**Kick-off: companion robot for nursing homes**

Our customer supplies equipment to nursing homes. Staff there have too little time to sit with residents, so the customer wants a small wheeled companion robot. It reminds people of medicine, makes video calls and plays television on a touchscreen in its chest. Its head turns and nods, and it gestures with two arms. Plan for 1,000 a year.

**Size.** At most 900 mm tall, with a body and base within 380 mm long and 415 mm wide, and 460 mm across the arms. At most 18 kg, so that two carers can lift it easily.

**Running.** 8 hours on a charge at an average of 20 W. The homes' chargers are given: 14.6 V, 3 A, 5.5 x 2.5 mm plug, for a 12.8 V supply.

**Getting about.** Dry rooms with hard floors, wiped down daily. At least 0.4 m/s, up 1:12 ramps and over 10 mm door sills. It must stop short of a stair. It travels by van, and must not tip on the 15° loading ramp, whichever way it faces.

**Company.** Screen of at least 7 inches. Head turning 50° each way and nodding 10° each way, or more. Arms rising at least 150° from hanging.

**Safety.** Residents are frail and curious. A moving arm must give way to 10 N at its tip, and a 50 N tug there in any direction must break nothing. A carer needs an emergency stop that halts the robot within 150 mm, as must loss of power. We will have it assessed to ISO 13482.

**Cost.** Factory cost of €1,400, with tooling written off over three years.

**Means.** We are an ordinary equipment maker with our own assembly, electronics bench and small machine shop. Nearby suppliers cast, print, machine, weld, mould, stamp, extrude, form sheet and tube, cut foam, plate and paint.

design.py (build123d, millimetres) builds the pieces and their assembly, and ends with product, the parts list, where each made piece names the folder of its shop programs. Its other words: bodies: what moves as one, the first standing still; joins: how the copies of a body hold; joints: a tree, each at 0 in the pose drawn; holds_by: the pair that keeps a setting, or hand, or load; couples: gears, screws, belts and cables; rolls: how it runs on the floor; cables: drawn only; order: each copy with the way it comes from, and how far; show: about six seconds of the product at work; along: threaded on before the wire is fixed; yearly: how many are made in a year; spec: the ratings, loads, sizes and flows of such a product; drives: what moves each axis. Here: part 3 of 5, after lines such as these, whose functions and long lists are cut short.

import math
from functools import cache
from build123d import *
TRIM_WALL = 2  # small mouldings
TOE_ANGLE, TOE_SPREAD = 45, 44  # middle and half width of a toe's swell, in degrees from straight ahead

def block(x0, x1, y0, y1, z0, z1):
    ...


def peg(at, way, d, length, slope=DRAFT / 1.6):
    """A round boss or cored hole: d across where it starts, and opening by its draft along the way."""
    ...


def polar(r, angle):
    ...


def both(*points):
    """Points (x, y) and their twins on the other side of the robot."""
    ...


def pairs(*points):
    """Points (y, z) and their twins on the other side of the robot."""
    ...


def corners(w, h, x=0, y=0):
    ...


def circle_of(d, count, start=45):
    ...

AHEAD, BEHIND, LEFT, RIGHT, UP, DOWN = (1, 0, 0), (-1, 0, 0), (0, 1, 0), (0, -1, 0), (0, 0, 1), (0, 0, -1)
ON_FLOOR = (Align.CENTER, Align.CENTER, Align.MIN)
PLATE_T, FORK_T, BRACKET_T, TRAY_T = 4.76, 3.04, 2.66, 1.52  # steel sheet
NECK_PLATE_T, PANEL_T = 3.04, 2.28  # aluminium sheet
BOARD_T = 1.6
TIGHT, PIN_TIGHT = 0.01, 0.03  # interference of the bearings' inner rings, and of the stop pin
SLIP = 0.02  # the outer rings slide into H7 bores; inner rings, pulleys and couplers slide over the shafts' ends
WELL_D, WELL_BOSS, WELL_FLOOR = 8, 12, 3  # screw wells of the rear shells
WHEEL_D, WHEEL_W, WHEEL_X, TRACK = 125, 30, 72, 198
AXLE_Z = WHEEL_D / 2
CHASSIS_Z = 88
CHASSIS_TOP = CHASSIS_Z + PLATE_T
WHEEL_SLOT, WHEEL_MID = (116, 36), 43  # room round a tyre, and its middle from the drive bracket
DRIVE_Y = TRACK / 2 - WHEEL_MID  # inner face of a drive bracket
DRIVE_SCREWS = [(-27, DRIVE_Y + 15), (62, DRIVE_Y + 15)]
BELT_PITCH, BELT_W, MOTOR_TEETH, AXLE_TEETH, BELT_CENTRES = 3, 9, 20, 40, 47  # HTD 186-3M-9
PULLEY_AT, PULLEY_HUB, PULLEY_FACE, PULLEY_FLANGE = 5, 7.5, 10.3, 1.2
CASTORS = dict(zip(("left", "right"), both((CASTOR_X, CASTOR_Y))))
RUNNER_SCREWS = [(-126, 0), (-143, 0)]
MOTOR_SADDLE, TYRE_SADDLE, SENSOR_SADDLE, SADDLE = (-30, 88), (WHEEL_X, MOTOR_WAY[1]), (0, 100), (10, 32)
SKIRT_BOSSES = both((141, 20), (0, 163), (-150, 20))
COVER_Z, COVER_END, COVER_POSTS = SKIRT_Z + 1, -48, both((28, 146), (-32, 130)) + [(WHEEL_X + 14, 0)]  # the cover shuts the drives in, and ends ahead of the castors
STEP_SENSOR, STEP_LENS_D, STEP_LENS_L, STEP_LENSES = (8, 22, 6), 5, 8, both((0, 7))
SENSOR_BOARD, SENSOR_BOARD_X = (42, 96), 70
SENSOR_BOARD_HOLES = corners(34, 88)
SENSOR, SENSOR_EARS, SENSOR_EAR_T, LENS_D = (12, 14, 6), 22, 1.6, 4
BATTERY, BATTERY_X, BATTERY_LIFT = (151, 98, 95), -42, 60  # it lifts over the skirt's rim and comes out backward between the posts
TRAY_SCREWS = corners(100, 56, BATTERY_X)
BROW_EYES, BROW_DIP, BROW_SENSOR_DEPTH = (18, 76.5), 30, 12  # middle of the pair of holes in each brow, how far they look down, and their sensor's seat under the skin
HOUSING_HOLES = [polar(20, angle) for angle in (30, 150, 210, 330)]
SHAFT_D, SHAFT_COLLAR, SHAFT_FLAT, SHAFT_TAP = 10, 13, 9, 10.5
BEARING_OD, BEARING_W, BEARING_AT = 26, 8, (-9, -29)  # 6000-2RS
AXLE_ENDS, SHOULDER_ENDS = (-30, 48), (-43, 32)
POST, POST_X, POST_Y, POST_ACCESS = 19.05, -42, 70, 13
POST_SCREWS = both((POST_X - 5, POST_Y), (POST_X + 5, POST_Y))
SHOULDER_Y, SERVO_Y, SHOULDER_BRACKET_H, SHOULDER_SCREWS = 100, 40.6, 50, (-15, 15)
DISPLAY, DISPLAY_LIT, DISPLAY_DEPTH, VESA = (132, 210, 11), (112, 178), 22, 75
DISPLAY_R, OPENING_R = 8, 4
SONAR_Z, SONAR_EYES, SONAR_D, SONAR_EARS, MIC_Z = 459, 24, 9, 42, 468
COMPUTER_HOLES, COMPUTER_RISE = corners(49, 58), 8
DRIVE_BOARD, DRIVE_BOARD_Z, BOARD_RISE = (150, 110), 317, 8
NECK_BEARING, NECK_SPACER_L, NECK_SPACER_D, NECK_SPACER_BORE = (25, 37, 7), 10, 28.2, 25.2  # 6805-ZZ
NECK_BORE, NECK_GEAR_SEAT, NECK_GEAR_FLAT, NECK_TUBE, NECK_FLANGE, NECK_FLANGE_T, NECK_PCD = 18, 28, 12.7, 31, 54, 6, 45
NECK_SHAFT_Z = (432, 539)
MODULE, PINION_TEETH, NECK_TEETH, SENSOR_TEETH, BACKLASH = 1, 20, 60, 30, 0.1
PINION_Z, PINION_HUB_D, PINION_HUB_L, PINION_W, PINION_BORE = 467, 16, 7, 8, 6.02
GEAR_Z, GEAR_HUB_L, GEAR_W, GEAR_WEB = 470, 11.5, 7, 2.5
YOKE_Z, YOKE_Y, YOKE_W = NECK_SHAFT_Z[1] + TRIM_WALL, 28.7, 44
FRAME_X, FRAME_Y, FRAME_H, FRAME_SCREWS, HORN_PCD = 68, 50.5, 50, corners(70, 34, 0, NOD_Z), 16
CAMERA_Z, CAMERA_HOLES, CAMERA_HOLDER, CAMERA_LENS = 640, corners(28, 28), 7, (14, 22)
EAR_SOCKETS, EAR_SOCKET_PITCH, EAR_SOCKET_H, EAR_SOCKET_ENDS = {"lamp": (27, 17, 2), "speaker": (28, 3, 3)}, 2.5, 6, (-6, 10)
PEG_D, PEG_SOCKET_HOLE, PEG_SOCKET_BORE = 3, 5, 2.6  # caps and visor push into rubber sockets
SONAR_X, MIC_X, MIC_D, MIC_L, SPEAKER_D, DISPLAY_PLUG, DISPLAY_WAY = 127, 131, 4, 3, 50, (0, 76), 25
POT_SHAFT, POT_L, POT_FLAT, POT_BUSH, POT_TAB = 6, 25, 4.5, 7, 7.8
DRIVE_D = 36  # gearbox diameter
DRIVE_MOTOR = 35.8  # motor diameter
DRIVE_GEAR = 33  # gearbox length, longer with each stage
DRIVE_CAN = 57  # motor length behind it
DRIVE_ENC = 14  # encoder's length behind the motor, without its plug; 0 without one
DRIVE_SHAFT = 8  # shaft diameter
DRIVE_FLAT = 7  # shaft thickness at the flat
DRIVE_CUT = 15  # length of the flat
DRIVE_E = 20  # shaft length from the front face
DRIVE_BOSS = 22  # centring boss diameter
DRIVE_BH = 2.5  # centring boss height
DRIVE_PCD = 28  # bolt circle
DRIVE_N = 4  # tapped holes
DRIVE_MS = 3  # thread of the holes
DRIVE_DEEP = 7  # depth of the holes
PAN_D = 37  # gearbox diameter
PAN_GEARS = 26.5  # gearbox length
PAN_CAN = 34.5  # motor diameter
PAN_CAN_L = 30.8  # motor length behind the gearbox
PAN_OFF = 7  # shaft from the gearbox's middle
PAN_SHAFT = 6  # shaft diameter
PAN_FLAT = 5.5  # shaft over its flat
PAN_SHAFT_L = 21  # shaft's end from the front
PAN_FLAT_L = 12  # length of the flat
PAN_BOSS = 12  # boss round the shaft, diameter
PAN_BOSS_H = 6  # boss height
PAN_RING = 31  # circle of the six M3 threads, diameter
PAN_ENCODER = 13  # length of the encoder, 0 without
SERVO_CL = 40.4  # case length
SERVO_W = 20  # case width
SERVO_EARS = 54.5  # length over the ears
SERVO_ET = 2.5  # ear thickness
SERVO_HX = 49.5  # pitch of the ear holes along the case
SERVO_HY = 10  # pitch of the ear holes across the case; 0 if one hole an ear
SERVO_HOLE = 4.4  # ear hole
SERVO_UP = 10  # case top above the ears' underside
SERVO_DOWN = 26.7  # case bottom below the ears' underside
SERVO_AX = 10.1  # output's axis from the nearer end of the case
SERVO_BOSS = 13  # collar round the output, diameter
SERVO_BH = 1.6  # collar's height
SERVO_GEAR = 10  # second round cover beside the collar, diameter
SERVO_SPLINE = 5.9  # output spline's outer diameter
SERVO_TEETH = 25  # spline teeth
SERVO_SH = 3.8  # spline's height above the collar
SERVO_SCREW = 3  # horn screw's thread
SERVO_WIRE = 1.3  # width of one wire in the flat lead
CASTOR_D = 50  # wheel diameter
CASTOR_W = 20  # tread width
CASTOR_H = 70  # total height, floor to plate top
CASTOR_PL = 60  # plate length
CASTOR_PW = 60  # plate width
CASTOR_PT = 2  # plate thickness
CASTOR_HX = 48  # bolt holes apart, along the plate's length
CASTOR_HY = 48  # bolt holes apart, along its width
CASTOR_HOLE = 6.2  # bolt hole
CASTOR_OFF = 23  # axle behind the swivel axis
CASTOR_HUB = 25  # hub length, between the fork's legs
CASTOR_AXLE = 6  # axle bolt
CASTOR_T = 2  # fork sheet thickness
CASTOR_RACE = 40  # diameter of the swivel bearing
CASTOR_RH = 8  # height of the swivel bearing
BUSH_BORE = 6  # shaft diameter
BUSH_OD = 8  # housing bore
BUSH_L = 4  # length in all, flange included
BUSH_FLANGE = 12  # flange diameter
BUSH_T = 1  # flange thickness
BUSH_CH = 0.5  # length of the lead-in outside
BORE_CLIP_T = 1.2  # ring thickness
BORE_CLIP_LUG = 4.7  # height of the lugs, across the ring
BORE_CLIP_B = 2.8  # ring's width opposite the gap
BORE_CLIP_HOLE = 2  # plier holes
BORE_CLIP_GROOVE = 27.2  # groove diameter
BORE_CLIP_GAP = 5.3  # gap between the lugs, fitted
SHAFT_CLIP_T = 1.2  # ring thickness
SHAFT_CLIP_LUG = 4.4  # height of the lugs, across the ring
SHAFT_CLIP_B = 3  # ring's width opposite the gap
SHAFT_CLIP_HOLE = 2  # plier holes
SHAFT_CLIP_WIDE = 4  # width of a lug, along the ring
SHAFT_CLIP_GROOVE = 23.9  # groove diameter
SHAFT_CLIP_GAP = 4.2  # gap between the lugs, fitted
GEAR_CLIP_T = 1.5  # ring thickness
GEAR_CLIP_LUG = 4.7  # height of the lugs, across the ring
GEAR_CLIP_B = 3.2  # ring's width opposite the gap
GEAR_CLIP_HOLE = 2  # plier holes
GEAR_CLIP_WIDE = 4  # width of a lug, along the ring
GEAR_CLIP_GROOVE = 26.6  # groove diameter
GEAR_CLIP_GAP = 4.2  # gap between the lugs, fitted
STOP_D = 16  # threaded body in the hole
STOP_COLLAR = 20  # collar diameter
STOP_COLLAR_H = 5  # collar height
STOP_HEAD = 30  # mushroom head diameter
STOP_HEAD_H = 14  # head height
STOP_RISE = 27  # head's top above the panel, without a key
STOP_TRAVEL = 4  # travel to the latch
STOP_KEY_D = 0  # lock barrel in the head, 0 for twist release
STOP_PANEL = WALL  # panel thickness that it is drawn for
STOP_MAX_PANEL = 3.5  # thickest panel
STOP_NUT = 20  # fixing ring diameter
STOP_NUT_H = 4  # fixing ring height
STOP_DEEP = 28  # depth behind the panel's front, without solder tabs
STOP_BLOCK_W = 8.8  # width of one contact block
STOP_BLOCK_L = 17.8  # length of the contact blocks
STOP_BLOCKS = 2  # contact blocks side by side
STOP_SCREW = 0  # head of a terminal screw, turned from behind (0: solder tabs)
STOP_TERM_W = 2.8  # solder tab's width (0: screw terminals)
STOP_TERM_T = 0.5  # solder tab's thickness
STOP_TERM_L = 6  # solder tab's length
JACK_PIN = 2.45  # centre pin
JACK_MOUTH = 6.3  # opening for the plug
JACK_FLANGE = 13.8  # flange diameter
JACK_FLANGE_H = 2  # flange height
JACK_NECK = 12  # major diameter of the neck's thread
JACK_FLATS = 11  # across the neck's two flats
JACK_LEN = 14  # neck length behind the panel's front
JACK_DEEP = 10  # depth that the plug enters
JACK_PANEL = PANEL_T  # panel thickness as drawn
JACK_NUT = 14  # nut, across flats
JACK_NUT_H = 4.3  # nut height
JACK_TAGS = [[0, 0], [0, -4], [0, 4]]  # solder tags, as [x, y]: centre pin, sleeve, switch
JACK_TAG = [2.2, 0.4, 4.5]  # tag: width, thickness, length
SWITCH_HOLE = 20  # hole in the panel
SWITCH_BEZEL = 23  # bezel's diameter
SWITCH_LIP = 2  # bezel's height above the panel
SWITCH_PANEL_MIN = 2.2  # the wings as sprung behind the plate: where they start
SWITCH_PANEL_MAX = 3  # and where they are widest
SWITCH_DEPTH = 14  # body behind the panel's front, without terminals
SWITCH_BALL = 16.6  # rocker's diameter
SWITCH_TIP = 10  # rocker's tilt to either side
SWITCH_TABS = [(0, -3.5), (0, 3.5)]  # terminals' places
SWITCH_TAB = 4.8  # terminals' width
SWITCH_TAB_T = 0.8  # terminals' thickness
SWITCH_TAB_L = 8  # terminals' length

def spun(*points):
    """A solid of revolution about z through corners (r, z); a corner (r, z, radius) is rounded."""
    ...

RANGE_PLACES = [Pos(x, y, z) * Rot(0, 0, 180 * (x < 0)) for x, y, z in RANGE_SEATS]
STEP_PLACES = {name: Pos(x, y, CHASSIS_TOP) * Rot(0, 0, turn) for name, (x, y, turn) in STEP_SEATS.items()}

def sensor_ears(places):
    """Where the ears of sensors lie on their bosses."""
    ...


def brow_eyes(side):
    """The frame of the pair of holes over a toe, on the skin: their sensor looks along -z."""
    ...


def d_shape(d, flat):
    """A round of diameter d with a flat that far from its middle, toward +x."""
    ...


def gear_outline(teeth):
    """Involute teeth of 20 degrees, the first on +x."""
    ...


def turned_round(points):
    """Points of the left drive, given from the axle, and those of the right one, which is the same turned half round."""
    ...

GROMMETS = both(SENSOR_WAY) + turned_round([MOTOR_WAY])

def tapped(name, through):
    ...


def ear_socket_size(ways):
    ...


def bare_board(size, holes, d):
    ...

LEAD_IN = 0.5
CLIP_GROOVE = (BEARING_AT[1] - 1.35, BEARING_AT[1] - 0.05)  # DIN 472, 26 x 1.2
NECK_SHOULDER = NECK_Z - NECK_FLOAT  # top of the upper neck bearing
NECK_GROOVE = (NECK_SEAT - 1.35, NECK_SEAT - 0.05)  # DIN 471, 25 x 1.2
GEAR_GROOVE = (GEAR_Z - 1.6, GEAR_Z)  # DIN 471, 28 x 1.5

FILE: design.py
def make_neck_shaft():
    (low, high), c = NECK_SHAFT_Z, LEAD_IN
    bore, seat, gear, tube, flange = NECK_BORE / 2, (NECK_BEARING[0] + TIGHT) / 2, NECK_GEAR_SEAT / 2, NECK_TUBE / 2, NECK_FLANGE / 2
    gear_top = GEAR_Z + GEAR_HUB_L
    with BuildPart() as shaft:
        add(spun((bore, low), (seat - c, low), (seat, low + c), (seat, NECK_SHOULDER), (gear - c, NECK_SHOULDER), (gear, NECK_SHOULDER + c), (gear, gear_top), (tube, gear_top),
                 (tube, high - NECK_FLANGE_T), (flange, high - NECK_FLANGE_T), (flange, high - c), (flange - c, high), (bore, high)))
        for d, (under_it, over_it) in ((SHAFT_CLIP_GROOVE, NECK_GROOVE), (GEAR_CLIP_GROOVE, GEAR_GROOVE)):
            add(spun((d / 2, under_it), (tube, under_it), (tube, over_it), (d / 2, over_it)), mode=Mode.SUBTRACT)
        add(block(NECK_GEAR_FLAT, tube, -tube, tube, NECK_SHOULDER, gear_top), mode=Mode.SUBTRACT)
        add(tapped("neck shaft", NECK_FLANGE_T), mode=Mode.SUBTRACT)
    return shaft.part


def make_pinion():
    with BuildPart() as pinion:
        Cylinder(PINION_HUB_D / 2, PINION_HUB_L, align=ON_FLOOR)
        extrude(Pos(0, 0, PINION_HUB_L) * gear_outline(PINION_TEETH), amount=PINION_W, dir=UP)
        Hole(PINION_BORE / 2)
        add(tapped("pinion", PINION_HUB_D / 2), mode=Mode.SUBTRACT)
    return pinion.part


# ================================================================ bought parts, modelled simply
HEADS = {"ISO7380": {3: (5.7, 1.65, 2), 4: (7.6, 2.2, 2.5), 6: (10.5, 3.3, 4)}, "ISO7380-2": {3: (6.9, 1.65, 2)}, "ISO4762": {2.5: (4.5, 2.5, 2), 4: (7, 4, 3)}, "TAPPING": {2.2: (4.2, 1.8, 1.4), 2.9: (5.5, 2.4, 1.8)}}


def make_screw(standard, d, length):
    across, high, key = HEADS[standard][d]
    r = across / 2
    head = [(r, high, 0.3)] if standard == "ISO4762" else [(r, 0.3 * high), (0.8 * r, 0.75 * high), (0.55 * r, high)]
    with BuildPart() as screw:
        add(spun((0, -length), (0.38 * d, -length), (d / 2, 0.12 * d - length), (d / 2, 0), (r, 0), *head, (0, high)))
        with BuildSketch(Plane.XY.offset(high)):
            RegularPolygon(key / 2, 6, major_radius=False)
        extrude(amount=-0.6 * high, mode=Mode.SUBTRACT)
    return screw.part


def make_set_screw(d, length):
    with BuildPart() as screw:
        add(spun((0, -length), (0.38 * d, -length), (d / 2, 0.12 * d - length), (d / 2, 0), (0, 0)))
        with BuildSketch():
            RegularPolygon(d / 4, 6, major_radius=False)
        extrude(amount=-d / 2, mode=Mode.SUBTRACT)
    return screw.part


def make_sleeve(bore, outside, length, start=0):
    with BuildPart() as sleeve:
        with BuildSketch(Plane.XY.offset(start)):
            Circle(outside / 2)
            if bore:
                Circle(bore / 2, mode=Mode.SUBTRACT)
        extrude(amount=length)
    return sleeve.part


def make_clinch_nut(d, shank, body, high):
    return spun((d / 2, -0.9), (shank / 2, -0.9), (shank / 2, 0), (body / 2, 0), (body / 2, high), (d / 2, high))


def make_lock_nut(d, flats, hexagon, high):
    with BuildPart() as nut:
        with BuildSketch():
            RegularPolygon(flats / 2, 6, major_radius=False)
        extrude(amount=hexagon)
        add(spun((0, 0), (0.47 * flats, 0), (0.47 * flats, high, 0.6), (0, high)))
        Hole(d / 2)
    return nut.part


def make_push_on_ring():
    r = POT_SHAFT / 2
    return spun((r, 1), (r + 1.5, 0), (7.6, 0), (7.6, 0.3), (r + 1.6, 0.3), (r, 1.4))


def make_peg_socket():
    r, bore = PEG_SOCKET_HOLE / 2, PEG_SOCKET_BORE / 2
    return spun((bore, -3.5), (r - 0.3, -3.5), (r + 0.5, -TRIM_WALL - 0.3), (r + 0.5, -TRIM_WALL), (r, -TRIM_WALL), (r, 0), (r + 1, 0), (r + 1, 1), (bore + 0.5, 1), (bore, 0))


def make_saddle():
    wide, high = SADDLE
    with BuildPart() as saddle:
        Box(16, 16, 1.5, align=ON_FLOOR)
        with BuildSketch(Plane.YZ):
            with Locations((0, 1.5 + high / 2)):
                RectangleRounded(wide + 2.6, high + 2.6, 3)
                RectangleRounded(wide, high - 0.4, 1.8, mode=Mode.SUBTRACT)
            with Locations((0, 1.5 + high)):  # the cables snap in here
                Rectangle(1, 4, mode=Mode.SUBTRACT)
        extrude(amount=2.5, both=True)
    return saddle.part


def make_hex_standoff(length):
    with BuildPart() as standoff:
        with BuildSketch():
            RegularPolygon(5.5 / 2, 6, major_radius=False)
        extrude(amount=length)
        add(peg((0, 0, 0), DOWN, 3, 6, 0))
        add(peg((0, 0, length), DOWN, 3, 6, 0), mode=Mode.SUBTRACT)
    return standoff.part


def make_shoulder_screw(length):
    """ISO 7379, shoulder 6, thread M5."""
    with BuildPart() as screw:
        add(spun((0, -9.5), (2, -9.5), (2.5, -9), (2.5, 0), (2.99, 0), (2.99, length), (5, length), (5, length + 4.5, 0.4), (0, length + 4.5)))
        with BuildSketch(Plane.XY.offset(length + 4.5)):
            RegularPolygon(1.5, 6, major_radius=False)
        extrude(amount=-2.4, mode=Mode.SUBTRACT)
    return screw.part


def make_grommet(hole, way, panel):
    r, bore = hole / 2, way / 2
    return spun((bore, -2.5, 0.6), (r - 0.6, -2.5), (r + 0.7, -0.5), (r + 0.7, 0), (r, 0), (r, panel), (r + 2, panel), (r + 2, panel + 2, 0.8), (bore, panel + 2, 0.8))


def pulley_r(teeth):
    return teeth * BELT_PITCH / (2 * math.pi) - 0.38


def make_pulley(teeth, bore, hub, screw):
    r, low = pulley_r(teeth), PULLEY_HUB + PULLEY_FLANGE
    with BuildPart() as pulley:
        Cylinder(hub / 2, PULLEY_HUB, align=ON_FLOOR)
        with Locations((0, 0, PULLEY_HUB), (0, 0, low + PULLEY_FACE)):
            Cylinder(r + 2.2, PULLEY_FLANGE, align=ON_FLOOR)
        with BuildSketch(Plane.XY.offset(low)):
            Circle(r)
            with PolarLocations(r - 0.35, teeth):
                Circle(0.9, mode=Mode.SUBTRACT)
        extrude(amount=PULLEY_FACE)
        Hole(bore / 2)
        add(peg((0, 0, PULLEY_HUB / 2), AHEAD, screw, hub, 0), mode=Mode.SUBTRACT)
    return pulley.part


def make_belt():
    with BuildPart() as belt:
        with BuildSketch():
            for grow, mode in ((1.2, Mode.ADD), (0.02, Mode.SUBTRACT)):
                big, small = pulley_r(AXLE_TEETH) + grow, pulley_r(MOTOR_TEETH) + grow
                leave = math.degrees(math.acos((big - small) / BELT_CENTRES))
                (ax, ay), (bx, by) = polar(big, leave), polar(small, leave)
                with BuildLine():
                    Line((ax, ay), (BELT_CENTRES + bx, by))
                    ThreePointArc((BELT_CENTRES + bx, by), (BELT_CENTRES + small, 0), (BELT_CENTRES + bx, -by))
                    Line((BELT_CENTRES + bx, -by), (ax, -ay))
                    ThreePointArc((ax, -ay), (-big, 0), (ax, ay))
                make_face(mode=mode)
        extrude(amount=BELT_W / 2, both=True)
    return belt.part


WHEEL_FACE = AXLE_ENDS[1] + 3


def make_wheel_hub():
    rim, half, start = WHEEL_D / 2 - 9, WHEEL_W / 2, WHEEL_MID - WHEEL_W / 2
    with BuildPart() as hub:
        add(spun((2.25, start), (13, start), (13, WHEEL_MID - 3), (rim - 5, WHEEL_MID - 3, 2), (rim - 4, start), (rim, start), (rim, WHEEL_MID + half), (rim - 4, WHEEL_MID + half),
                 (rim - 5, WHEEL_MID + 3, 2), (13, WHEEL_MID + 3), (12, WHEEL_FACE), (2.25, WHEEL_FACE)))
        extrude(Pos(0, 0, start) * d_shape(SHAFT_D + 0.05, SHAFT_FLAT - SHAFT_D / 2 + 0.03), amount=AXLE_ENDS[1] - start, mode=Mode.SUBTRACT)
        with PolarLocations(31, 6):
            Hole(10)
    return hub.part


def make_tyre():
    r, low, high = WHEEL_D / 2, WHEEL_MID - WHEEL_W / 2, WHEEL_MID + WHEEL_W / 2
    return spun((r - 9, low), (r, low, 6), (r, high, 6), (r - 9, high))


BATTERY_TERMINALS = [(-62, 35), (-62, 20)]


def make_battery():
    with BuildPart() as battery:
        Box(*BATTERY, align=ON_FLOOR)
        fillet(battery.edges(), 2)
        with Locations(*[(x, y, BATTERY[2]) for x, y in BATTERY_TERMINALS]):
            Box(0.8, 6.3, 7, align=ON_FLOOR)  # 6.3 mm blade terminals
    return battery.part


SPLINE_AT, SPLINE_TOP = SERVO_UP + SERVO_BH + 0.5, SERVO_UP + SERVO_BH + SERVO_SH
COUPLER_FLOOR = SHOULDER_Y + SHOULDER_ENDS[0] - SERVO_Y + SERVO_ET  # where the shaft ends, from the servo's ears
HORN_FACE = FRAME_Y - PANEL_T - YOKE_Y - FORK_T


def spline_teeth():
    """The teeth inside a hub that sits on a servo's output."""
    tooth = block(0.455 * SERVO_SPLINE, 0.55 * SERVO_SPLINE, -0.15, 0.15, SPLINE_AT, SPLINE_TOP)
    return [tooth.rotate(Axis.Z, 360 * k / SERVO_TEETH) for k in range(SERVO_TEETH)]


def make_coupler():
    with BuildPart() as coupler:
        add(spun((SERVO_SPLINE / 2, SPLINE_AT), (9, SPLINE_AT), (9, COUPLER_FLOOR + 9.5), (SHAFT_D / 2, COUPLER_FLOOR + 9.5), (SHAFT_D / 2, COUPLER_FLOOR - 0.5),
                 (1.6, COUPLER_FLOOR - 0.5), (1.6, SPLINE_TOP), (SERVO_SPLINE / 2, SPLINE_TOP)))
        add(spline_teeth())
        add(peg((0, 0, COUPLER_FLOOR + 5), AHEAD, 4, 10, 0), mode=Mode.SUBTRACT)
    return coupler.part


def make_horn():
    with BuildPart() as horn:
        add(spun((SERVO_SPLINE / 2, SPLINE_AT), (4.5, SPLINE_AT), (4.5, HORN_FACE - 3), (11, HORN_FACE - 3), (11, HORN_FACE), (1.6, HORN_FACE), (1.6, SPLINE_TOP), (SERVO_SPLINE / 2, SPLINE_TOP)))
        add(spline_teeth())
        with Locations(*[(x, y, HORN_FACE) for x, y in circle_of(HORN_PCD, 4)]):
            Hole(1.5)
    return horn.part


def make_pot_body():
    with BuildPart() as body:
        add(spun((0, -8.5), (8.25, -8.5, 1), (8.25, 0), (POT_BUSH / 2, 0), (POT_BUSH / 2, 7), (POT_SHAFT / 2 + 0.03, 7), (POT_SHAFT / 2 + 0.03, 0), (0, 0)))
        add(peg((0, POT_TAB, -1), UP, 2.4, 3, 0))  # locating tab
        add(block(-7.5, 7.5, -12.5, 0, -2.7, -1.5))
        with Locations(*[(x, -15, -2.1) for x in (-5, 0, 5)]):
            Box(1.2, 5, 0.4)
    return body.part


def make_pot_shaft():
    with BuildPart() as shaft:
        add(peg((0, 0, 0.1), UP, POT_SHAFT, POT_L - 0.1, 0))
        add(block(POT_FLAT - POT_SHAFT / 2, POT_SHAFT, -POT_SHAFT, POT_SHAFT, 10, POT_L), mode=Mode.SUBTRACT)
    return shaft.part


def make_pot_nut():
    with BuildPart() as nut:
        with BuildSketch(Plane.XY.offset(NECK_PLATE_T)):
            RegularPolygon(5, 6, major_radius=False)
            Circle(POT_BUSH / 2, mode=Mode.SUBTRACT)
        extrude(amount=2.5)
    return nut.part


def make_display_case():
    with BuildPart() as case:
        with BuildSketch():
            RectangleRounded(*DISPLAY[:2], DISPLAY_R)
        extrude(amount=-DISPLAY[2])
        with BuildSketch():
            RectangleRounded(VESA + 20, VESA + 30, 8)
        extrude(amount=-DISPLAY_DEPTH)
        with Locations((*DISPLAY_PLUG, -DISPLAY[2])):
            Box(18, 7, 8)
        Box(DISPLAY_LIT[0] + 2.2, DISPLAY_LIT[1] + 2.2, 2, mode=Mode.SUBTRACT)
        add([peg((x, y, -DISPLAY_DEPTH), UP, 4, 8, 0) for x, y in corners(VESA, VESA)], mode=Mode.SUBTRACT)
    return case.part


def make_display_glass():
    return block(-DISPLAY_LIT[0] / 2, DISPLAY_LIT[0] / 2, -DISPLAY_LIT[1] / 2, DISPLAY_LIT[1] / 2, -1, 0)

def make_computer():
    with BuildPart() as computer:
        with BuildSketch():
            with Locations((0, -10)):
                RectangleRounded(56, 85, 3)
            with Locations(*COMPUTER_HOLES):
                Circle(1.35, mode=Mode.SUBTRACT)
        extrude(amount=BOARD_T)
        with Locations((0, 5, BOARD_T)):  # processor under its heat sink
            Box(26, 26, 4, align=ON_FLOOR)
            with GridLocations(4.8, 0, 6, 1):
                Box(1.6, 26, 12, align=ON_FLOOR)
        with Locations(*[(x, -44, BOARD_T) for x in (-18, 0, 18)]):  # USB and network sockets
            Box(14, 17, 14, align=ON_FLOOR)
        with Locations((0, 28, BOARD_T)):  # display socket
            Box(20, 4, 5, align=ON_FLOOR)
        with Locations((24.5, 0, BOARD_T), (-24.5, 0, BOARD_T)):  # headers for supply, serial line and sound
            Box(5, 44, 8, align=ON_FLOOR)
    return computer.part


def make_camera():
    with BuildPart() as camera:
        add(bare_board((32, 32), CAMERA_HOLES, 2.4))
        with Locations((0, 0, BOARD_T)):
            Box(20, 20, CAMERA_HOLDER, align=ON_FLOOR)
            Cylinder(CAMERA_LENS[0] / 2, CAMERA_LENS[1], align=ON_FLOOR)
        add(block(-5, 5, -2, 2, -4, 0))  # socket
    return camera.part


def make_sonar():
    with BuildPart() as sonar:
        add(bare_board((SONAR_EARS + 6, 10), pairs((SONAR_EARS / 2, 0)), 2.4))
        with Locations(*[(y, 0, BOARD_T) for y, _ in pairs((SONAR_EYES / 2, 0))]):
            Cylinder(SONAR_D / 2 - 0.1, 9, align=ON_FLOOR)
        add(block(-5, 5, -2, 2, -4, 0))  # socket
    return sonar.part


def make_range_sensor():
    deep, wide, high = SENSOR
    with BuildPart() as sensor:
        Box(deep, wide, high, align=ON_FLOOR)
        with BuildSketch():
            SlotCenterToCenter(SENSOR_EARS, 6, rotation=90)
            with Locations(*both((0, SENSOR_EARS / 2))):
                Circle(1.2, mode=Mode.SUBTRACT)
        extrude(amount=SENSOR_EAR_T)
        add(peg((deep / 2, 0, high / 2), BEHIND, LENS_D, 0.3, 0), mode=Mode.SUBTRACT)
    return sensor.part


def make_step_sensor():
    """Sender and receiver look along -z."""
    with BuildPart() as sensor:
        with BuildSketch():
            RectangleRounded(*STEP_SENSOR[:2], 2)
            Circle(1.6, mode=Mode.SUBTRACT)
        extrude(amount=STEP_SENSOR[2])
        add([peg((x, y, 0), DOWN, STEP_LENS_D, STEP_LENS_L, 0) for x, y in STEP_LENSES])
    return sensor.part


def make_ear_socket(name):
    """It snaps into the head frame from outside: the flange lies on z = 0, and two wings spring out behind the sheet."""
    (wide, high), (back, mouth) = ear_socket_size(EAR_SOCKETS[name][2]), EAR_SOCKET_ENDS
    with BuildPart() as socket:
        with BuildSketch(Plane.XY.offset(back)):
            RectangleRounded(wide, high, 0.5)
        extrude(amount=mouth - back)
        Box(wide + 3, high + 2, 1, align=ON_FLOOR)
        with BuildSketch(Plane.XZ):
            with Locations((0, -PANEL_T)):
                Trapezoid(wide + 1.3, 3, 76, rotation=180, align=(Align.CENTER, Align.MIN))
        extrude(amount=1.5, both=True)
        with Locations((0, 0, 3)):
            Box(wide - 1.6, high - 1.6, mouth, align=ON_FLOOR, mode=Mode.SUBTRACT)
    return socket.part


def make_speaker():
    r = SPEAKER_D / 2
    return spun((0, -14), (12.5, -14, 1), (12.5, -6), (19.5, -6), (r - 2.3, 0), (r, 0), (r, 2), (r - 3, 2), (7, -3), (0, -1.5))


def make_lamp():
    with BuildPart() as lamp:
        add(spun((0, 0), (1.9, 0), (1.9, 1), (1.5, 1), (1.5, 5.15, 1.4), (0, 5.15)))
        add(block(-1.5, 1.5, -0.25, 0.25, -4, 0))  # its two legs
    return lamp.part


def make_drive_gearbox():
    with BuildPart() as box:
        with Locations((0, 0, -DRIVE_GEAR / 2)):
            Cylinder(DRIVE_D / 2, DRIVE_GEAR)
        chamfer(box.edges(), 0.4)
        with BuildSketch(Plane.XY.offset(-DRIVE_DEEP - 1), Plane.XY.offset(2 - DRIVE_GEAR)):
            Circle(DRIVE_D / 2)
            Circle(DRIVE_D / 2 - 0.4, mode=Mode.SUBTRACT)
        extrude(amount=0.5, mode=Mode.SUBTRACT)  # joints of front cover, ring gear and motor flange
        with Locations((0, 0, DRIVE_BH / 2)):
            Cylinder(DRIVE_BOSS / 2, DRIVE_BH)
        with PolarLocations(DRIVE_PCD / 2, DRIVE_N, 45):
            Cylinder(DRIVE_MS / 2, 2 * DRIVE_DEEP, mode=Mode.SUBTRACT)
        Cylinder(DRIVE_SHAFT / 2 + 0.1, 2 * DRIVE_DEEP, mode=Mode.SUBTRACT)
    return box.part


def make_drive_motor():
    end = -DRIVE_GEAR - DRIVE_CAN
    with BuildPart() as motor:
        with Locations((0, 0, end + DRIVE_CAN / 2)):
            Cylinder(DRIVE_MOTOR / 2, DRIVE_CAN)
        fillet(motor.edges().group_by(Axis.Z)[0], DRIVE_MOTOR * 0.03)
        with Locations((0, 0, end + DRIVE_CAN * 0.45)):
            Cylinder(DRIVE_MOTOR / 2 + 0.08, DRIVE_CAN * 0.6)  # flux ring rolled round the can
        if DRIVE_ENC:
            with Locations((0, 0, end - DRIVE_ENC / 2)):
                Cylinder(DRIVE_MOTOR * 0.45, DRIVE_ENC)  # encoder under its cap
            with Locations((0, -DRIVE_MOTOR * 0.2, end - DRIVE_ENC - 2)):
                Box(15, 5, 5)  # six-way plug
            with Locations((0, -DRIVE_MOTOR * 0.2, end - DRIVE_ENC - 3)):
                Box(13, 3.6, 4, mode=Mode.SUBTRACT)
        else:
            with Locations((0, 0, end - 1)):
                Cylinder(DRIVE_MOTOR * 0.16, 2)  # rear bearing
            with Locations((DRIVE_MOTOR * 0.33, 0, end - 2.5), (-DRIVE_MOTOR * 0.33, 0, end - 2.5)):
                Box(0.5, DRIVE_MOTOR * 0.09, 7)  # terminals
    return motor.part


def make_drive_shaft():
    with BuildPart() as shaft:
        with Locations((0, 0, (DRIVE_E - DRIVE_DEEP) / 2)):
            Cylinder((DRIVE_SHAFT - SLIP) / 2, DRIVE_E + DRIVE_DEEP)
        chamfer(shaft.edges().group_by(Axis.Z)[-1], 0.4)
        with Locations((DRIVE_FLAT, 0, DRIVE_E - DRIVE_CUT / 2)):
            Box(DRIVE_SHAFT, DRIVE_SHAFT, DRIVE_CUT, mode=Mode.SUBTRACT)  # the flat
    return shaft.part


def make_pan_motor():
    end = -PAN_GEARS - PAN_CAN_L
    top = Align.CENTER, Align.CENTER, Align.MAX
    with BuildPart() as motor:
        with Locations((0, -PAN_OFF, 0)):
            Cylinder(PAN_D / 2, 3, align=top)  # front plate
            Cylinder(PAN_D / 2 - 0.3, PAN_GEARS, align=top)
            with Locations((0, 0, 1 - PAN_GEARS)):
                Cylinder(PAN_D / 2, 1, align=top)
            with Locations((0, 0, -PAN_GEARS)):
                Cylinder(PAN_CAN / 2, PAN_CAN_L, align=top)
            with PolarLocations(PAN_RING / 2, 6, 30):
                Cylinder(1.5, 6, mode=Mode.SUBTRACT)
        fillet(motor.edges().filter_by(GeomType.CIRCLE).group_by(Axis.Z)[0], 2)
        Cylinder(PAN_BOSS / 2, PAN_BOSS_H, align=(Align.CENTER, Align.CENTER, Align.MIN))
        Cylinder(PAN_SHAFT / 2 + 0.03, 2 * PAN_BOSS_H, mode=Mode.SUBTRACT)
        with Locations((0, -PAN_OFF, end)):
            Cylinder(5, 2.5, align=top)  # rear bearing
        with Locations((-11, -PAN_OFF, end), (11, -PAN_OFF, end)):
            Box(0.5, 3, 6, align=top)  # terminals
        if PAN_ENCODER:
            with Locations((0, -PAN_OFF, end - 2.5)):
                Cylinder(PAN_CAN / 2 - 1, 1.6, align=top)  # its board, on the rear bearing and terminals
                Cylinder(7, PAN_ENCODER - 2.5, align=top)  # magnet on the motor's rear shaft
                with Locations((0, -11, 0)):
                    Box(15, 6, 7, align=top)  # plug for six wires
    return motor.part


def make_pan_shaft():
    with BuildPart() as shaft:
        with Locations((0, 0, -PAN_BOSS_H + 0.1)):
            Cylinder(PAN_SHAFT / 2, PAN_SHAFT_L + PAN_BOSS_H - 0.1, align=(Align.CENTER, Align.CENTER, Align.MIN))
        chamfer(shaft.edges().group_by(Axis.Z)[-1], 0.5)
        with Locations((0, PAN_FLAT - PAN_SHAFT / 2, PAN_SHAFT_L - PAN_FLAT_L)):
            Box(PAN_SHAFT, PAN_SHAFT, PAN_FLAT_L, align=(Align.CENTER, Align.MIN, Align.MIN), mode=Mode.SUBTRACT)
    return shaft.part


def make_servo_case():
    mid = SERVO_AX - SERVO_CL / 2
    with BuildPart() as case:
        with Locations((mid, 0, (SERVO_UP - SERVO_DOWN) / 2)):
            Box(SERVO_CL, SERVO_W, SERVO_UP + SERVO_DOWN)
        fillet(case.edges().filter_by(Axis.Z), SERVO_W * 0.05)
        for z in (SERVO_UP - 0.28 * (SERVO_UP + SERVO_DOWN) * 0.5, 0.25 * SERVO_UP - 0.75 * SERVO_DOWN):  # seams between lid, middle and floor
            with BuildSketch(Plane.XY.offset(z)):
                with Locations((mid, 0)):
                    Rectangle(SERVO_CL + 1, SERVO_W + 1)
                    Rectangle(SERVO_CL - 0.5, SERVO_W - 0.5, mode=Mode.SUBTRACT)
            extrude(amount=0.25, mode=Mode.SUBTRACT)
        with BuildSketch():
            with Locations((mid, 0)):
                RectangleRounded(SERVO_EARS, SERVO_W, SERVO_W * 0.08)
                with Locations(*[(x, y) for x in (-SERVO_HX / 2, SERVO_HX / 2) for y in (-SERVO_HY / 2, SERVO_HY / 2)]):
                    Circle(SERVO_HOLE / 2, mode=Mode.SUBTRACT)
        extrude(amount=SERVO_ET)
        with Locations((0, 0, SERVO_UP + SERVO_BH / 2)):
            Cylinder(SERVO_BOSS / 2, SERVO_BH)
        with Locations((-SERVO_BOSS / 2 - SERVO_GEAR * 0.15, 0, SERVO_UP + SERVO_BH / 2)):
            Cylinder(SERVO_GEAR / 2, SERVO_BH)
        with Locations((0, 0, SERVO_UP + SERVO_BH)):
            Hole(SERVO_SPLINE / 2 + 0.2, 2)
        with Locations((SERVO_AX, 0, 4 - SERVO_DOWN)):
            Box(3, 3 * SERVO_WIRE + 0.6, SERVO_WIRE + 0.6, mode=Mode.SUBTRACT)  # where the lead comes out
    return case.part


def make_servo_output():
    low, top = SERVO_UP + SERVO_BH - 2, SERVO_UP + SERVO_BH + SERVO_SH
    with BuildPart() as output:
        with Locations((0, 0, (low + top) / 2)):
            Cylinder(SERVO_SPLINE / 2, top - low)
        with Locations((0, 0, top - SERVO_SH / 2 + 0.2)):
            with PolarLocations(SERVO_SPLINE / 2, SERVO_TEETH):
                Box(0.1 * SERVO_SPLINE, 1.3 * SERVO_SPLINE / SERVO_TEETH, SERVO_SH - 0.4, mode=Mode.SUBTRACT)  # between the teeth
        with Locations((0, 0, top)):
            Hole(SERVO_SCREW / 2, SERVO_SH + 1)
    return output.part


def make_castor_plate():
    with BuildPart() as plate:
        with Locations((0, 0, -CASTOR_PT / 2)):
            Box(CASTOR_PL, CASTOR_PW, CASTOR_PT)
        fillet(plate.edges().filter_by(Axis.Z), 2.5 * CASTOR_PT)
        with GridLocations(CASTOR_HX, CASTOR_HY, 2, 2):
            Hole(CASTOR_HOLE / 2)
        with Locations((0, 0, -CASTOR_PT)):  # upper ball race
            Cone(0.36 * CASTOR_RACE, 0.46 * CASTOR_RACE, 0.45 * CASTOR_RH, rotation=(180, 0, 0), align=(Align.CENTER, Align.CENTER, Align.MIN))
        floor = CASTOR_PT + CASTOR_RH + CASTOR_T
        with Locations((0, 0, -floor / 2 - 0.2)):  # king pin, riveted under the fork
            Cylinder(CASTOR_AXLE / 2 + 1, floor + 0.4 - CASTOR_PT)
        with Locations((0, 0, -floor - 0.2)):
            Cone(0.8 * CASTOR_AXLE + 1, 0.6 * CASTOR_AXLE, 0.3 * CASTOR_AXLE, rotation=(180, 0, 0), align=(Align.CENTER, Align.CENTER, Align.MIN))
        Cylinder(0.8 * CASTOR_AXLE, CASTOR_PT, mode=Mode.SUBTRACT)  # the pin's head lies sunk in the plate
    return plate.part


def make_castor_fork():
    top, axle = -CASTOR_PT - CASTOR_RH, CASTOR_D / 2 - CASTOR_H
    with BuildPart() as fork:
        with BuildSketch(Plane.YZ):  # bent sheet: a crown and two legs
            with Locations((0, top - CASTOR_H)):
                RectangleRounded(CASTOR_HUB + 2 * CASTOR_T, 2 * CASTOR_H, 2.5 * CASTOR_T)
                RectangleRounded(CASTOR_HUB, 2 * CASTOR_H - 2 * CASTOR_T, 1.5 * CASTOR_T, mode=Mode.SUBTRACT)
        extrude(amount=2 * CASTOR_D, both=True)
        with BuildSketch(Plane.XZ):  # outline from the side
            with Locations((-CASTOR_OFF, axle)):
                Circle(1.3 * CASTOR_AXLE)
            with Locations((0, top - CASTOR_RH / 2)):
                Rectangle(CASTOR_RACE, CASTOR_RH)
            make_hull()
        extrude(amount=CASTOR_D, both=True, mode=Mode.INTERSECT)
        with Locations((0, 0, top)):  # lower ball race
            Cone(CASTOR_RACE / 2, 0.46 * CASTOR_RACE, 0.5 * CASTOR_RH, align=(Align.CENTER, Align.CENTER, Align.MIN))
        with Locations((0, 0, top)):
            Cylinder(CASTOR_AXLE / 2 + 1.1, 3 * CASTOR_RH, mode=Mode.SUBTRACT)
        with Locations(Location((-CASTOR_OFF, 0, axle), (90, 0, 0))):
            Cylinder(CASTOR_AXLE / 2, CASTOR_HUB + 2 * CASTOR_T + 1.6 * CASTOR_AXLE)
        for side in (-1, 1):  # bolt head and nut
            with BuildSketch(Plane((-CASTOR_OFF, side * (CASTOR_HUB / 2 + CASTOR_T), axle), (1, 0, 0), (0, side, 0))):
                RegularPolygon(0.8 * CASTOR_AXLE, 6, major_radius=False)
            extrude(amount=0.65 * CASTOR_AXLE)
    return fork.part


def make_castor_wheel():
    with BuildPart() as wheel:
        with Locations(Location((-CASTOR_OFF, 0, CASTOR_D / 2 - CASTOR_H), (90, 0, 0))):
            Cylinder(CASTOR_D / 2, CASTOR_W)
        fillet(wheel.edges().filter_by(GeomType.CIRCLE), 0.16 * CASTOR_W)
        for side in (-1, 1):
            with Locations(Location((-CASTOR_OFF, side * CASTOR_W / 2, CASTOR_D / 2 - CASTOR_H), (90, 0, 0))):
                Cylinder(0.38 * CASTOR_D, 0.06 * CASTOR_W, mode=Mode.SUBTRACT)  # the rim lies in from the tread
                Cylinder(0.33 * CASTOR_D, 0.6 * CASTOR_W, mode=Mode.SUBTRACT)
        with Locations(Location((-CASTOR_OFF, 0, CASTOR_D / 2 - CASTOR_H), (90, 0, 0))):
            Cylinder(0.9 * CASTOR_AXLE + 2, CASTOR_HUB - 0.4)
            Cylinder(CASTOR_AXLE / 2 + 0.1, 2 * CASTOR_HUB, mode=Mode.SUBTRACT)
    return wheel.part


def make_bush_bush():
    with BuildPart() as bush:
        with Locations((0, 0, BUSH_T - BUSH_L)):
            Cylinder(BUSH_OD / 2, BUSH_L, align=(Align.CENTER, Align.CENTER, Align.MIN))
        chamfer(bush.edges().filter_by(GeomType.CIRCLE).sort_by(Axis.Z)[0], BUSH_CH, BUSH_CH * math.tan(math.radians(30)), reference=bush.faces().filter_by(GeomType.CYLINDER)[0])
        Cylinder(BUSH_FLANGE / 2, BUSH_T, align=(Align.CENTER, Align.CENTER, Align.MIN))
        Cylinder(BUSH_BORE / 2, 3 * BUSH_L, mode=Mode.SUBTRACT)
        rims = bush.edges().filter_by(GeomType.CIRCLE)
        chamfer(rims.group_by(Axis.Z)[-1].sort_by(SortBy.RADIUS)[0], 0.3 * BUSH_T)
        fillet(rims.group_by(Axis.Z)[-1].sort_by(SortBy.RADIUS)[-1], 0.2 * BUSH_T)
    return bush.part


def make_bore_clip_ring():
    outer = BORE_CLIP_GROOVE / 2  # it presses on the groove's floor
    reach, across = outer - BORE_CLIP_LUG + BORE_CLIP_HOLE, BORE_CLIP_GAP / 2 + BORE_CLIP_HOLE  # a plier hole from the middle of the ring, and of the gap
    turn = math.asin(across / reach)
    with BuildPart() as ring:
        with BuildSketch() as flat:
            Circle(outer + BORE_CLIP_B)
            with Locations((0, -0.2 * BORE_CLIP_B)):
                Circle(outer - 0.8 * BORE_CLIP_B, mode=Mode.SUBTRACT)  # off centre: the ring thins towards its lugs
            with Locations(Location((0, 0, 0), (0, 0, math.degrees(turn)))):
                with Locations((-BORE_CLIP_GAP / 4, -outer)):
                    Rectangle(2 * BORE_CLIP_HOLE + BORE_CLIP_GAP / 2, 2 * BORE_CLIP_LUG)
            mirror(about=Plane.YZ)
            Circle(outer, mode=Mode.INTERSECT)
            Rectangle(BORE_CLIP_GAP, 2 * outer, align=(Align.CENTER, Align.MAX), mode=Mode.SUBTRACT)
            fillet(flat.vertices(), 0.2 * BORE_CLIP_B)
            with Locations(*[(side * across, -reach * math.cos(turn)) for side in (-1, 1)]):
                Circle(BORE_CLIP_HOLE / 2, mode=Mode.SUBTRACT)  # for the pliers
        extrude(amount=BORE_CLIP_T)
    return ring.part


def make_shaft_clip_ring():
    inner = SHAFT_CLIP_GROOVE / 2  # it sits on the groove's floor
    across = SHAFT_CLIP_GAP / 2 + SHAFT_CLIP_WIDE / 2  # from the middle to a plier hole
    with BuildPart() as ring:
        with BuildSketch() as flat:
            with Locations((0, 0.2 * SHAFT_CLIP_B)):
                Circle(inner + 0.8 * SHAFT_CLIP_B)  # off centre: the ring thins towards its lugs
            with Locations((-across, -0.6 * inner), (across, -0.6 * inner)):
                Rectangle(SHAFT_CLIP_WIDE, inner + SHAFT_CLIP_LUG, align=(Align.CENTER, Align.MAX))
            Circle(inner + SHAFT_CLIP_LUG, mode=Mode.INTERSECT)
            Circle(inner, mode=Mode.SUBTRACT)
            Rectangle(SHAFT_CLIP_GAP, inner + 2 * SHAFT_CLIP_LUG, align=(Align.CENTER, Align.MAX), mode=Mode.SUBTRACT)
            fillet(flat.vertices(), 0.15 * SHAFT_CLIP_B)
            down = math.sqrt((inner + SHAFT_CLIP_LUG - SHAFT_CLIP_HOLE) ** 2 - across**2)
            with Locations((-across, -down), (across, -down)):
                Circle(SHAFT_CLIP_HOLE / 2, mode=Mode.SUBTRACT)  # for the pliers
        extrude(amount=SHAFT_CLIP_T)
    return ring.part


def make_gear_clip_ring():
    inner = GEAR_CLIP_GROOVE / 2  # it sits on the groove's floor
    across = GEAR_CLIP_GAP / 2 + GEAR_CLIP_WIDE / 2  # from the middle to a plier hole
    with BuildPart() as ring:
        with BuildSketch() as flat:
            with Locations((0, 0.2 * GEAR_CLIP_B)):
                Circle(inner + 0.8 * GEAR_CLIP_B)  # off centre: the ring thins towards its lugs
            with Locations((-across, -0.6 * inner), (across, -0.6 * inner)):
                Rectangle(GEAR_CLIP_WIDE, inner + GEAR_CLIP_LUG, align=(Align.CENTER, Align.MAX))
            Circle(inner + GEAR_CLIP_LUG, mode=Mode.INTERSECT)
            Circle(inner, mode=Mode.SUBTRACT)
            Rectangle(GEAR_CLIP_GAP, inner + 2 * GEAR_CLIP_LUG, align=(Align.CENTER, Align.MAX), mode=Mode.SUBTRACT)
            fillet(flat.vertices(), 0.15 * GEAR_CLIP_B)
            down = math.sqrt((inner + GEAR_CLIP_LUG - GEAR_CLIP_HOLE) ** 2 - across**2)
            with Locations((-across, -down), (across, -down)):
                Circle(GEAR_CLIP_HOLE / 2, mode=Mode.SUBTRACT)  # for the pliers
        extrude(amount=GEAR_CLIP_T)
    return ring.part


def make_stop_body():
    with BuildPart() as body:
        Cylinder(STOP_COLLAR / 2, STOP_COLLAR_H, align=(Align.CENTER, Align.CENTER, Align.MIN))
        fillet(body.edges().group_by(Axis.Z)[-1], 1.2)
        Cylinder(STOP_D / 2, STOP_MAX_PANEL + STOP_NUT_H + 2, rotation=(180, 0, 0), align=(Align.CENTER, Align.CENTER, Align.MIN))
        with Locations((0, 0, STOP_COLLAR_H)):
            Cylinder(0.41 * STOP_D + 0.15, 2 * STOP_TRAVEL + 2, mode=Mode.SUBTRACT)  # the head's stem slides here
    return body.part


def make_stop_head():
    with BuildPart() as head:
        with Locations((0, 0, STOP_RISE - STOP_HEAD_H / 2)):
            Cylinder(STOP_HEAD / 2, STOP_HEAD_H)
        fillet(head.edges().group_by(Axis.Z)[-1], 0.5 * STOP_HEAD_H)
        fillet(head.edges().group_by(Axis.Z)[0], 1.5)
        with Locations((0, 0, STOP_COLLAR_H - 0.8)):
            Cylinder(0.41 * STOP_D, STOP_RISE - STOP_COLLAR_H - 2, align=(Align.CENTER, Align.CENTER, Align.MIN))
        if STOP_KEY_D:
            with Locations((0, 0, STOP_RISE - 1)):
                Cylinder(STOP_KEY_D / 2, 5, align=(Align.CENTER, Align.CENTER, Align.MIN))
            with Locations((0, 0, STOP_RISE + 4)):
                Box(2, 0.55 * STOP_KEY_D, 6, mode=Mode.SUBTRACT)  # keyway
        else:
            with BuildSketch(Plane.XY.offset(STOP_RISE)):  # arrows that show the way to turn
                for a in (0, 120, 240):
                    SlotArc(CenterArc((0, 0), 0.19 * STOP_HEAD, a, 60), 0.035 * STOP_HEAD)
                    with Locations(Location((0.19 * STOP_HEAD * math.cos(math.radians(a)), 0.19 * STOP_HEAD * math.sin(math.radians(a)), 0), (0, 0, a + 30))):
                        RegularPolygon(0.07 * STOP_HEAD, 3)
            extrude(amount=-0.7, mode=Mode.SUBTRACT)
    return head.part


def make_stop_nut():
    with BuildPart() as nut:
        with Locations((0, 0, -STOP_PANEL - STOP_NUT_H / 2)):
            Cylinder(STOP_NUT / 2, STOP_NUT_H)
            with PolarLocations(STOP_NUT / 2, 12):
                Cylinder(0.05 * STOP_NUT, STOP_NUT_H, mode=Mode.SUBTRACT)
            Cylinder(STOP_D / 2, STOP_NUT_H, mode=Mode.SUBTRACT)
    return nut.part


def make_stop_contacts():
    top = -STOP_MAX_PANEL - STOP_NUT_H - 2
    with BuildPart() as contacts:
        with Locations((0, 0, top - 3)):
            Box(STOP_COLLAR, STOP_COLLAR, 6)  # coupling on the body's end
        fillet(contacts.edges().filter_by(Axis.Z), 2)
        with Locations((0, 0, (top - 6 - STOP_DEEP) / 2)):
            with GridLocations(STOP_BLOCK_W, 0, STOP_BLOCKS, 1):
                Box(STOP_BLOCK_W - 0.3, STOP_BLOCK_L, STOP_DEEP + top - 6)
        if STOP_SCREW:
            with GridLocations(STOP_BLOCK_W, STOP_BLOCK_L, STOP_BLOCKS, 2):
                with Locations((0, 0, 8 - STOP_DEEP)):
                    Box(4.5, 12, 4.5, mode=Mode.SUBTRACT)  # the wire goes in at the block's end
            with GridLocations(STOP_BLOCK_W, STOP_BLOCK_L - 10, STOP_BLOCKS, 2):
                with Locations((0, 0, -STOP_DEEP)):
                    Cylinder(STOP_SCREW / 2 + 0.5, 6, mode=Mode.SUBTRACT)
                with Locations((0, 0, 2.2 - STOP_DEEP)):
                    Cylinder(STOP_SCREW / 2, 2.4)  # terminal screw, sunk
                with Locations((0, 0, 1 - STOP_DEEP)):
                    Box(STOP_SCREW, 1, 1.6, mode=Mode.SUBTRACT)
        else:
            with Locations((0, 0, -STOP_DEEP - STOP_TERM_L / 2)):
                with GridLocations(STOP_BLOCK_W, STOP_BLOCK_L - 1.6 * STOP_TERM_W, STOP_BLOCKS, 2):
                    Box(STOP_TERM_W, STOP_TERM_T, STOP_TERM_L)
    return contacts.part


def make_jack_body():
    with BuildPart() as body:
        Cylinder(JACK_NECK / 2, JACK_LEN, align=(Align.CENTER, Align.CENTER, Align.MAX))
        Box(JACK_NECK, JACK_FLATS, 2 * JACK_LEN, mode=Mode.INTERSECT)  # two flats keep it from turning
        Cylinder(JACK_FLANGE / 2, JACK_FLANGE_H, align=(Align.CENTER, Align.CENTER, Align.MIN))
        chamfer(body.edges().group_by(Axis.Z)[-1], 0.5)
        with Locations((0, 0, JACK_FLANGE_H)):
            Cylinder(JACK_MOUTH / 2, JACK_DEEP, align=(Align.CENTER, Align.CENTER, Align.MAX), mode=Mode.SUBTRACT)
    return body.part


def make_jack_metal():
    wide, thick, long = JACK_TAG
    with BuildPart() as metal:
        with Locations((0, 0, JACK_FLANGE_H - JACK_DEEP)):
            Cylinder(JACK_PIN / 2, JACK_DEEP - 1, align=(Align.CENTER, Align.CENTER, Align.MIN))
        fillet(metal.edges().group_by(Axis.Z)[-1], 0.3 * JACK_PIN)
        for x, y in JACK_TAGS:
            with Locations((x, y, -JACK_LEN - long / 2)):
                Box(wide, thick, long)
            with Locations(Location((x, y, -JACK_LEN - 0.65 * long), (90, 0, 0))):
                Cylinder(0.28 * wide, 2, mode=Mode.SUBTRACT)  # wire eye
    return metal.part


def make_jack_nut():
    with BuildPart() as nut:
        with BuildSketch(Plane.XY.offset(-JACK_PANEL)):
            RegularPolygon(JACK_NUT / 2, 6, major_radius=False, rotation=30)
            Circle(JACK_NECK / 2 + 0.02, mode=Mode.SUBTRACT)
        extrude(amount=-JACK_NUT_H)
    return nut.part


def make_switch_body():
    r, down = SWITCH_HOLE / 2 - 0.15, (Align.CENTER, Align.CENTER, Align.MAX)
    with BuildPart() as body:
        Cylinder(SWITCH_BEZEL / 2, SWITCH_LIP, align=(Align.CENTER, Align.CENTER, Align.MIN))
        fillet(body.edges().group_by(Axis.Z)[-1], SWITCH_LIP / 2)
        Cylinder(r, SWITCH_DEPTH, align=down)
        with BuildSketch(Plane.XZ):
            for s in (-1, 1):
                with BuildLine():
                    Polyline((s * (r - 1), -SWITCH_PANEL_MIN), (s * (r + 0.15), -SWITCH_PANEL_MIN), (s * (r + 0.9), -SWITCH_PANEL_MAX - 0.4), (s * (r - 0.2), -SWITCH_DEPTH + 1), (s * (r - 1), -SWITCH_DEPTH + 1), close=True)
                make_face()
        extrude(amount=2.5, both=True)  # sprung wings: their slope grips the hole's back edge at any panel thickness
        Sphere(SWITCH_BALL / 2 + 0.2, mode=Mode.SUBTRACT)  # the seat that the rocker tips in
        with Locations(*[(x, y, 0.5 - SWITCH_DEPTH) for x, y in SWITCH_TABS]):
            Box(SWITCH_TAB, SWITCH_TAB_T, SWITCH_TAB_L + 0.5, align=down)
        with Locations(*[Location((x, y, 3 - SWITCH_DEPTH - SWITCH_TAB_L), (90, 0, 0)) for x, y in SWITCH_TABS]):
            Cylinder(SWITCH_TAB / 6, 2, mode=Mode.SUBTRACT)
    return body.part


def make_switch_rocker():
    r, up = SWITCH_BALL / 2, SWITCH_LIP - 0.2
    with BuildPart() as rocker:
        with Locations(Location((0, 0, 0), (SWITCH_TIP, 0, 0))):
            Sphere(r)  # a ball cut to a rocker, so that it tips in its seat without a gap
            with Locations((0, 0, -r / 2)):
                Box(2 * r, 2 * r, r, align=(Align.CENTER, Align.CENTER, Align.MAX), mode=Mode.SUBTRACT)
            for side, align in ((1, Align.MIN), (-1, Align.MAX)):
                with Locations(Location((0, 0, up), (side * SWITCH_TIP, 0, 0))):
                    Box(3 * r, 3 * r, 2 * r, align=(Align.CENTER, align, Align.MIN), mode=Mode.SUBTRACT)
            with Locations(Location((0, 0, up), (SWITCH_TIP, 0, 0))):
                with Locations((0, r / 2, 0)):
                    Box(r / 12, r / 3, 0.4, mode=Mode.SUBTRACT)  # I
            with Locations(Location((0, 0, up), (-SWITCH_TIP, 0, 0))):
                with Locations((0, -r / 2, 0)):
                    Torus(r / 6, r / 24, mode=Mode.SUBTRACT)  # O
    return rocker.part


# ================================================================ where every copy sits
PLACES, BODIES, JOINS = {}, {"body": []}, []


def frame(at, way, across=None):
    """A place whose z points along a way."""
    return Plane(origin=at, x_dir=across, z_dir=way).location


def put(piece, places, body="body"):
    """Sets copies of a piece on a body, and gives their names."""
    names = []
    for place in places if isinstance(places, list) else [places]:
        PLACES.setdefault(piece, []).append(place)
        names.append(f"{piece}-{len(PLACES[piece])}")
    BODIES.setdefault(body, []).extend(names)
    return names


def join(names, other, how):
    JOINS.extend([name, other[0], how] for name in names)
    return names


def on(place, points, z, turned=False):
    """Places on a level of a frame; turned ones point the other way."""
    return [place * Pos(x, y, z) * Rot(180 * turned, 0, 0) for x, y in points]


def way_of(place, way=UP):
    """A frame's direction, in the robot's axes."""
    return [round(v, 6) + 0.0 for v in (place * Pos(*way)).position - place.position]


def step(names, way=None, travel=30, **more):
    return {"put": names, **({"from": list(way), "travel": travel} if way else {}), **more}


def place_of(name):
    piece, number = name.rsplit("-", 1)
    return PLACES[piece][int(number) - 1]


def driven(names, travel=30):
    """The step that drives screws, nuts or inserts home along their own axis."""
    return step(names, way_of(place_of(names[0])), travel)


def from_the_sides(names, travel, aside=200, then=()):
    """The steps for screws that come in from their own side of the robot, and then go home along their axis."""
    steps = []
    for _, side in SIDES:
        places = {name: place_of(name) for name in names if side * place_of(name).position.Y > 0}
        out = [travel * v for v in way_of(next(iter(places.values())))]
        steps.append(step(list(places), path=[out, [0, side * aside, 0], *then]))
    return steps


def group(name, *steps):
    return {"group": name, "steps": list(steps)}


HERE = Location()
SIDES = (("left", 1), ("right", -1))


def bearing_unit(name, place, turning, shaft_piece):
    """A shaft in its two bearings and their housing, built aside."""
    out, back = way_of(place), way_of(place, DOWN)
    housing, shaft = put("Bearing housing", place), put(shaft_piece, turning, name)
    bearings = [join(put("Bearing 6000 inner ring", place * Pos(0, 0, z), name), shaft, "press") + put("Bearing 6000 outer ring", place * Pos(0, 0, z)) for z in BEARING_AT]
    clip = join(put("Bore circlip", place * Pos(0, 0, CLIP_GROOVE[0] + 0.05)), housing, "snap")
    return group(f"{name} bearings", step(shaft), step(bearings[0], out, 70), step(bearings[1], back, 40), step(housing, out, 90), step(clip, back, 25))


def drive_module(name, side):
    turn = Pos(WHEEL_X, 0, 0) * Rot(0, 0, 90 - 90 * side)
    place = turn * frame((0, DRIVE_Y, AXLE_Z), LEFT, AHEAD)
    motor_place, out, back = place * Pos(BELT_CENTRES, 0, 0), way_of(place), way_of(place, DOWN)
    wheel, rotor = f"{name} wheel", f"{name} wheel motor"
    return group(
        f"{name} drive",
        step(put("Drive bracket", turn)),
        bearing_unit(wheel, place, place, "Axle"),
        step([f"@{wheel} bearings"], back, 70),
        driven(put("Screw M3x8", on(place, HOUSING_HOLES, BRACKET_T))),
        step(put("Wheel gearbox", motor_place) + put("Wheel motor", motor_place) + put("Wheel motor shaft", motor_place, rotor), back, 40),
        driven(put("Screw M3x8", on(motor_place, circle_of(DRIVE_PCD, 4), BRACKET_T))),
        step(put("Axle pulley", place * Pos(0, 0, PULLEY_AT), wheel) + put("Motor pulley", motor_place * Pos(0, 0, PULLEY_AT), rotor), out, 60),
        driven(put("Set screw M5x8", place * frame((SHAFT_FLAT - SHAFT_D / 2 + 8, 0, PULLEY_AT + PULLEY_HUB / 2), AHEAD), wheel), 12),
        driven(put("Set screw M4x5", motor_place * frame((DRIVE_FLAT - DRIVE_SHAFT / 2 + 5, 0, PULLEY_AT + PULLEY_HUB / 2), AHEAD), rotor), 12),
        step(put("Belt", place * Pos(0, 0, PULLEY_AT + PULLEY_HUB + PULLEY_FLANGE + PULLEY_FACE / 2)), in_place="wound"),  # the endless belt goes on together with its pulleys
        step(put("Wheel hub", place, wheel) + put("Tyre", place, wheel), out, 40),
        driven(put("End screw", place * Pos(0, 0, WHEEL_FACE), wheel)),
    )


def castor(name, x, y):
    """Its plate is screwed to the chassis over four spacers; the screws go in beside the fork."""
    place, holes = Pos(x, y, CASTOR_H), corners(CASTOR_HX, CASTOR_HY)
    return [
        step(put("Castor spacer", on(place, holes, 0)), DOWN, 80),
        step(put("Castor plate", place) + put("Castor fork", place, f"{name} fork") + put("Castor wheel", place, f"{name} roller"), DOWN, 70),
        *[step(put("Screw M6x25", on(place, holes[side < 0::2], -CASTOR_PT, True)), path=[[0, 0, -28], [0, 6 * side, 0], [0, 0, -70]]) for _, side in SIDES],
    ]


def inserts(places, shell, body="body"):
    return driven(join(put("Insert M4", places, body), shell, "press"), 12)  # knurled inserts, pressed in hot


def sockets(places, wall, body):
    return join(put("Peg socket", places, body), wall, "snap")


def pushed_in(cover, its_sockets, travel=30):
    """The step that pushes a cover's pegs into their rubber sockets."""
    join(its_sockets, cover, "press")
    return step(cover, way_of(place_of(its_sockets[0])), travel)


TOE_SENSORS = {name: brow_eyes(side) * Pos(0, 0, BROW_SENSOR_DEPTH) for name, side in SIDES}
SENSOR_BOARD_AT = Pos(SENSOR_BOARD_X, 0, CHASSIS_TOP + BOARD_RISE)

def base():
    chassis, skirt, tray = put("Chassis", HERE), put("Skirt", HERE), put("Battery tray", Pos(BATTERY_X, 0, CHASSIS_TOP))
    toes = [(join(put(f"Toe cap {name}", Rot(0, 0, side * TOE_ANGLE)), skirt, "glue"), (*polar(1, side * TOE_ANGLE), 0)) for name, side in SIDES]
    saddles = on(HERE, both(MOTOR_SADDLE) + [TYRE_SADDLE], CHASSIS_TOP) + [place * Rot(0, 0, 90) for place in on(HERE, both(SENSOR_SADDLE), CHASSIS_TOP)]
    return [
        step(chassis),
        step(join(put("Grommet", on(HERE, GROMMETS, CHASSIS_Z)), chassis, "snap"), UP),
        step(put("Post", on(HERE, both((POST_X, POST_Y)), 0)), UP),
        driven(put("Cap screw M4x16", on(HERE, POST_SCREWS, CHASSIS_Z, True))),
        step(put("Sill runner", Plane.XZ.location), DOWN),
        driven(put("Cap screw M4x16", on(HERE, RUNNER_SCREWS, CHASSIS_TOP))),
        step(join(put("Cable saddle", saddles), chassis, "glue"), UP),
        driven(put("Step sensor", list(STEP_PLACES.values()))),
        driven(put("Screw M3x10", [place * Pos(0, 0, STEP_SENSOR[2]) for place in STEP_PLACES.values()])),
        driven(put("Standoff M3x8", on(SENSOR_BOARD_AT, SENSOR_BOARD_HOLES, -BOARD_RISE))),
        driven(put("Sensor board", SENSOR_BOARD_AT)),
        driven(put("Screw M3x5", on(SENSOR_BOARD_AT, SENSOR_BOARD_HOLES, BOARD_T))),
        step(tray, UP),
        driven(put("Screw M4x6", on(HERE, TRAY_SCREWS, CHASSIS_TOP + TRAY_T))),
        step(join(put("Battery pad", Pos(BATTERY_X, 0, CHASSIS_TOP + TRAY_T)), tray, "glue"), UP),
        group(
            "skirt",
            step(skirt),
            inserts(on(HERE, SKIRT_BOSSES, CHASSIS_TOP, True), skirt),
            *[step(*toe) for toe in toes],
            *[driven(join(put("Step sensor", place), skirt, "glue"), 12) for place in TOE_SENSORS.values()],
            step(put("Range sensor", RANGE_PLACES), UP),
            driven(put("Tapping screw 2.2x6.5", [Pos(at + (0, 0, SENSOR_EAR_T)) for at in sensor_ears(RANGE_PLACES)])),
        ),
        step(["@skirt"], UP, 460),
        driven(put("Screw M4x10", on(HERE, SKIRT_BOSSES, CHASSIS_Z, True)), 100),
        *[s for name, side in SIDES for s in (drive_module(name, side), step([f"@{name} drive"], DOWN, 120))],
        driven(put("Screw M4x8", on(HERE, turned_round(DRIVE_SCREWS), CHASSIS_Z - BRACKET_T, True)), 80),  # from below: a drive drops out for a new belt or tyre
        *[s for name, (x, y) in CASTORS.items() for s in castor(name, x, y)],
        step(put("Bottom cover", HERE), DOWN, 100),
        driven(put("Screw M4x8", on(HERE, COVER_POSTS, CHASSIS_Z - WELL_FLOOR, True)), 90),
    ]
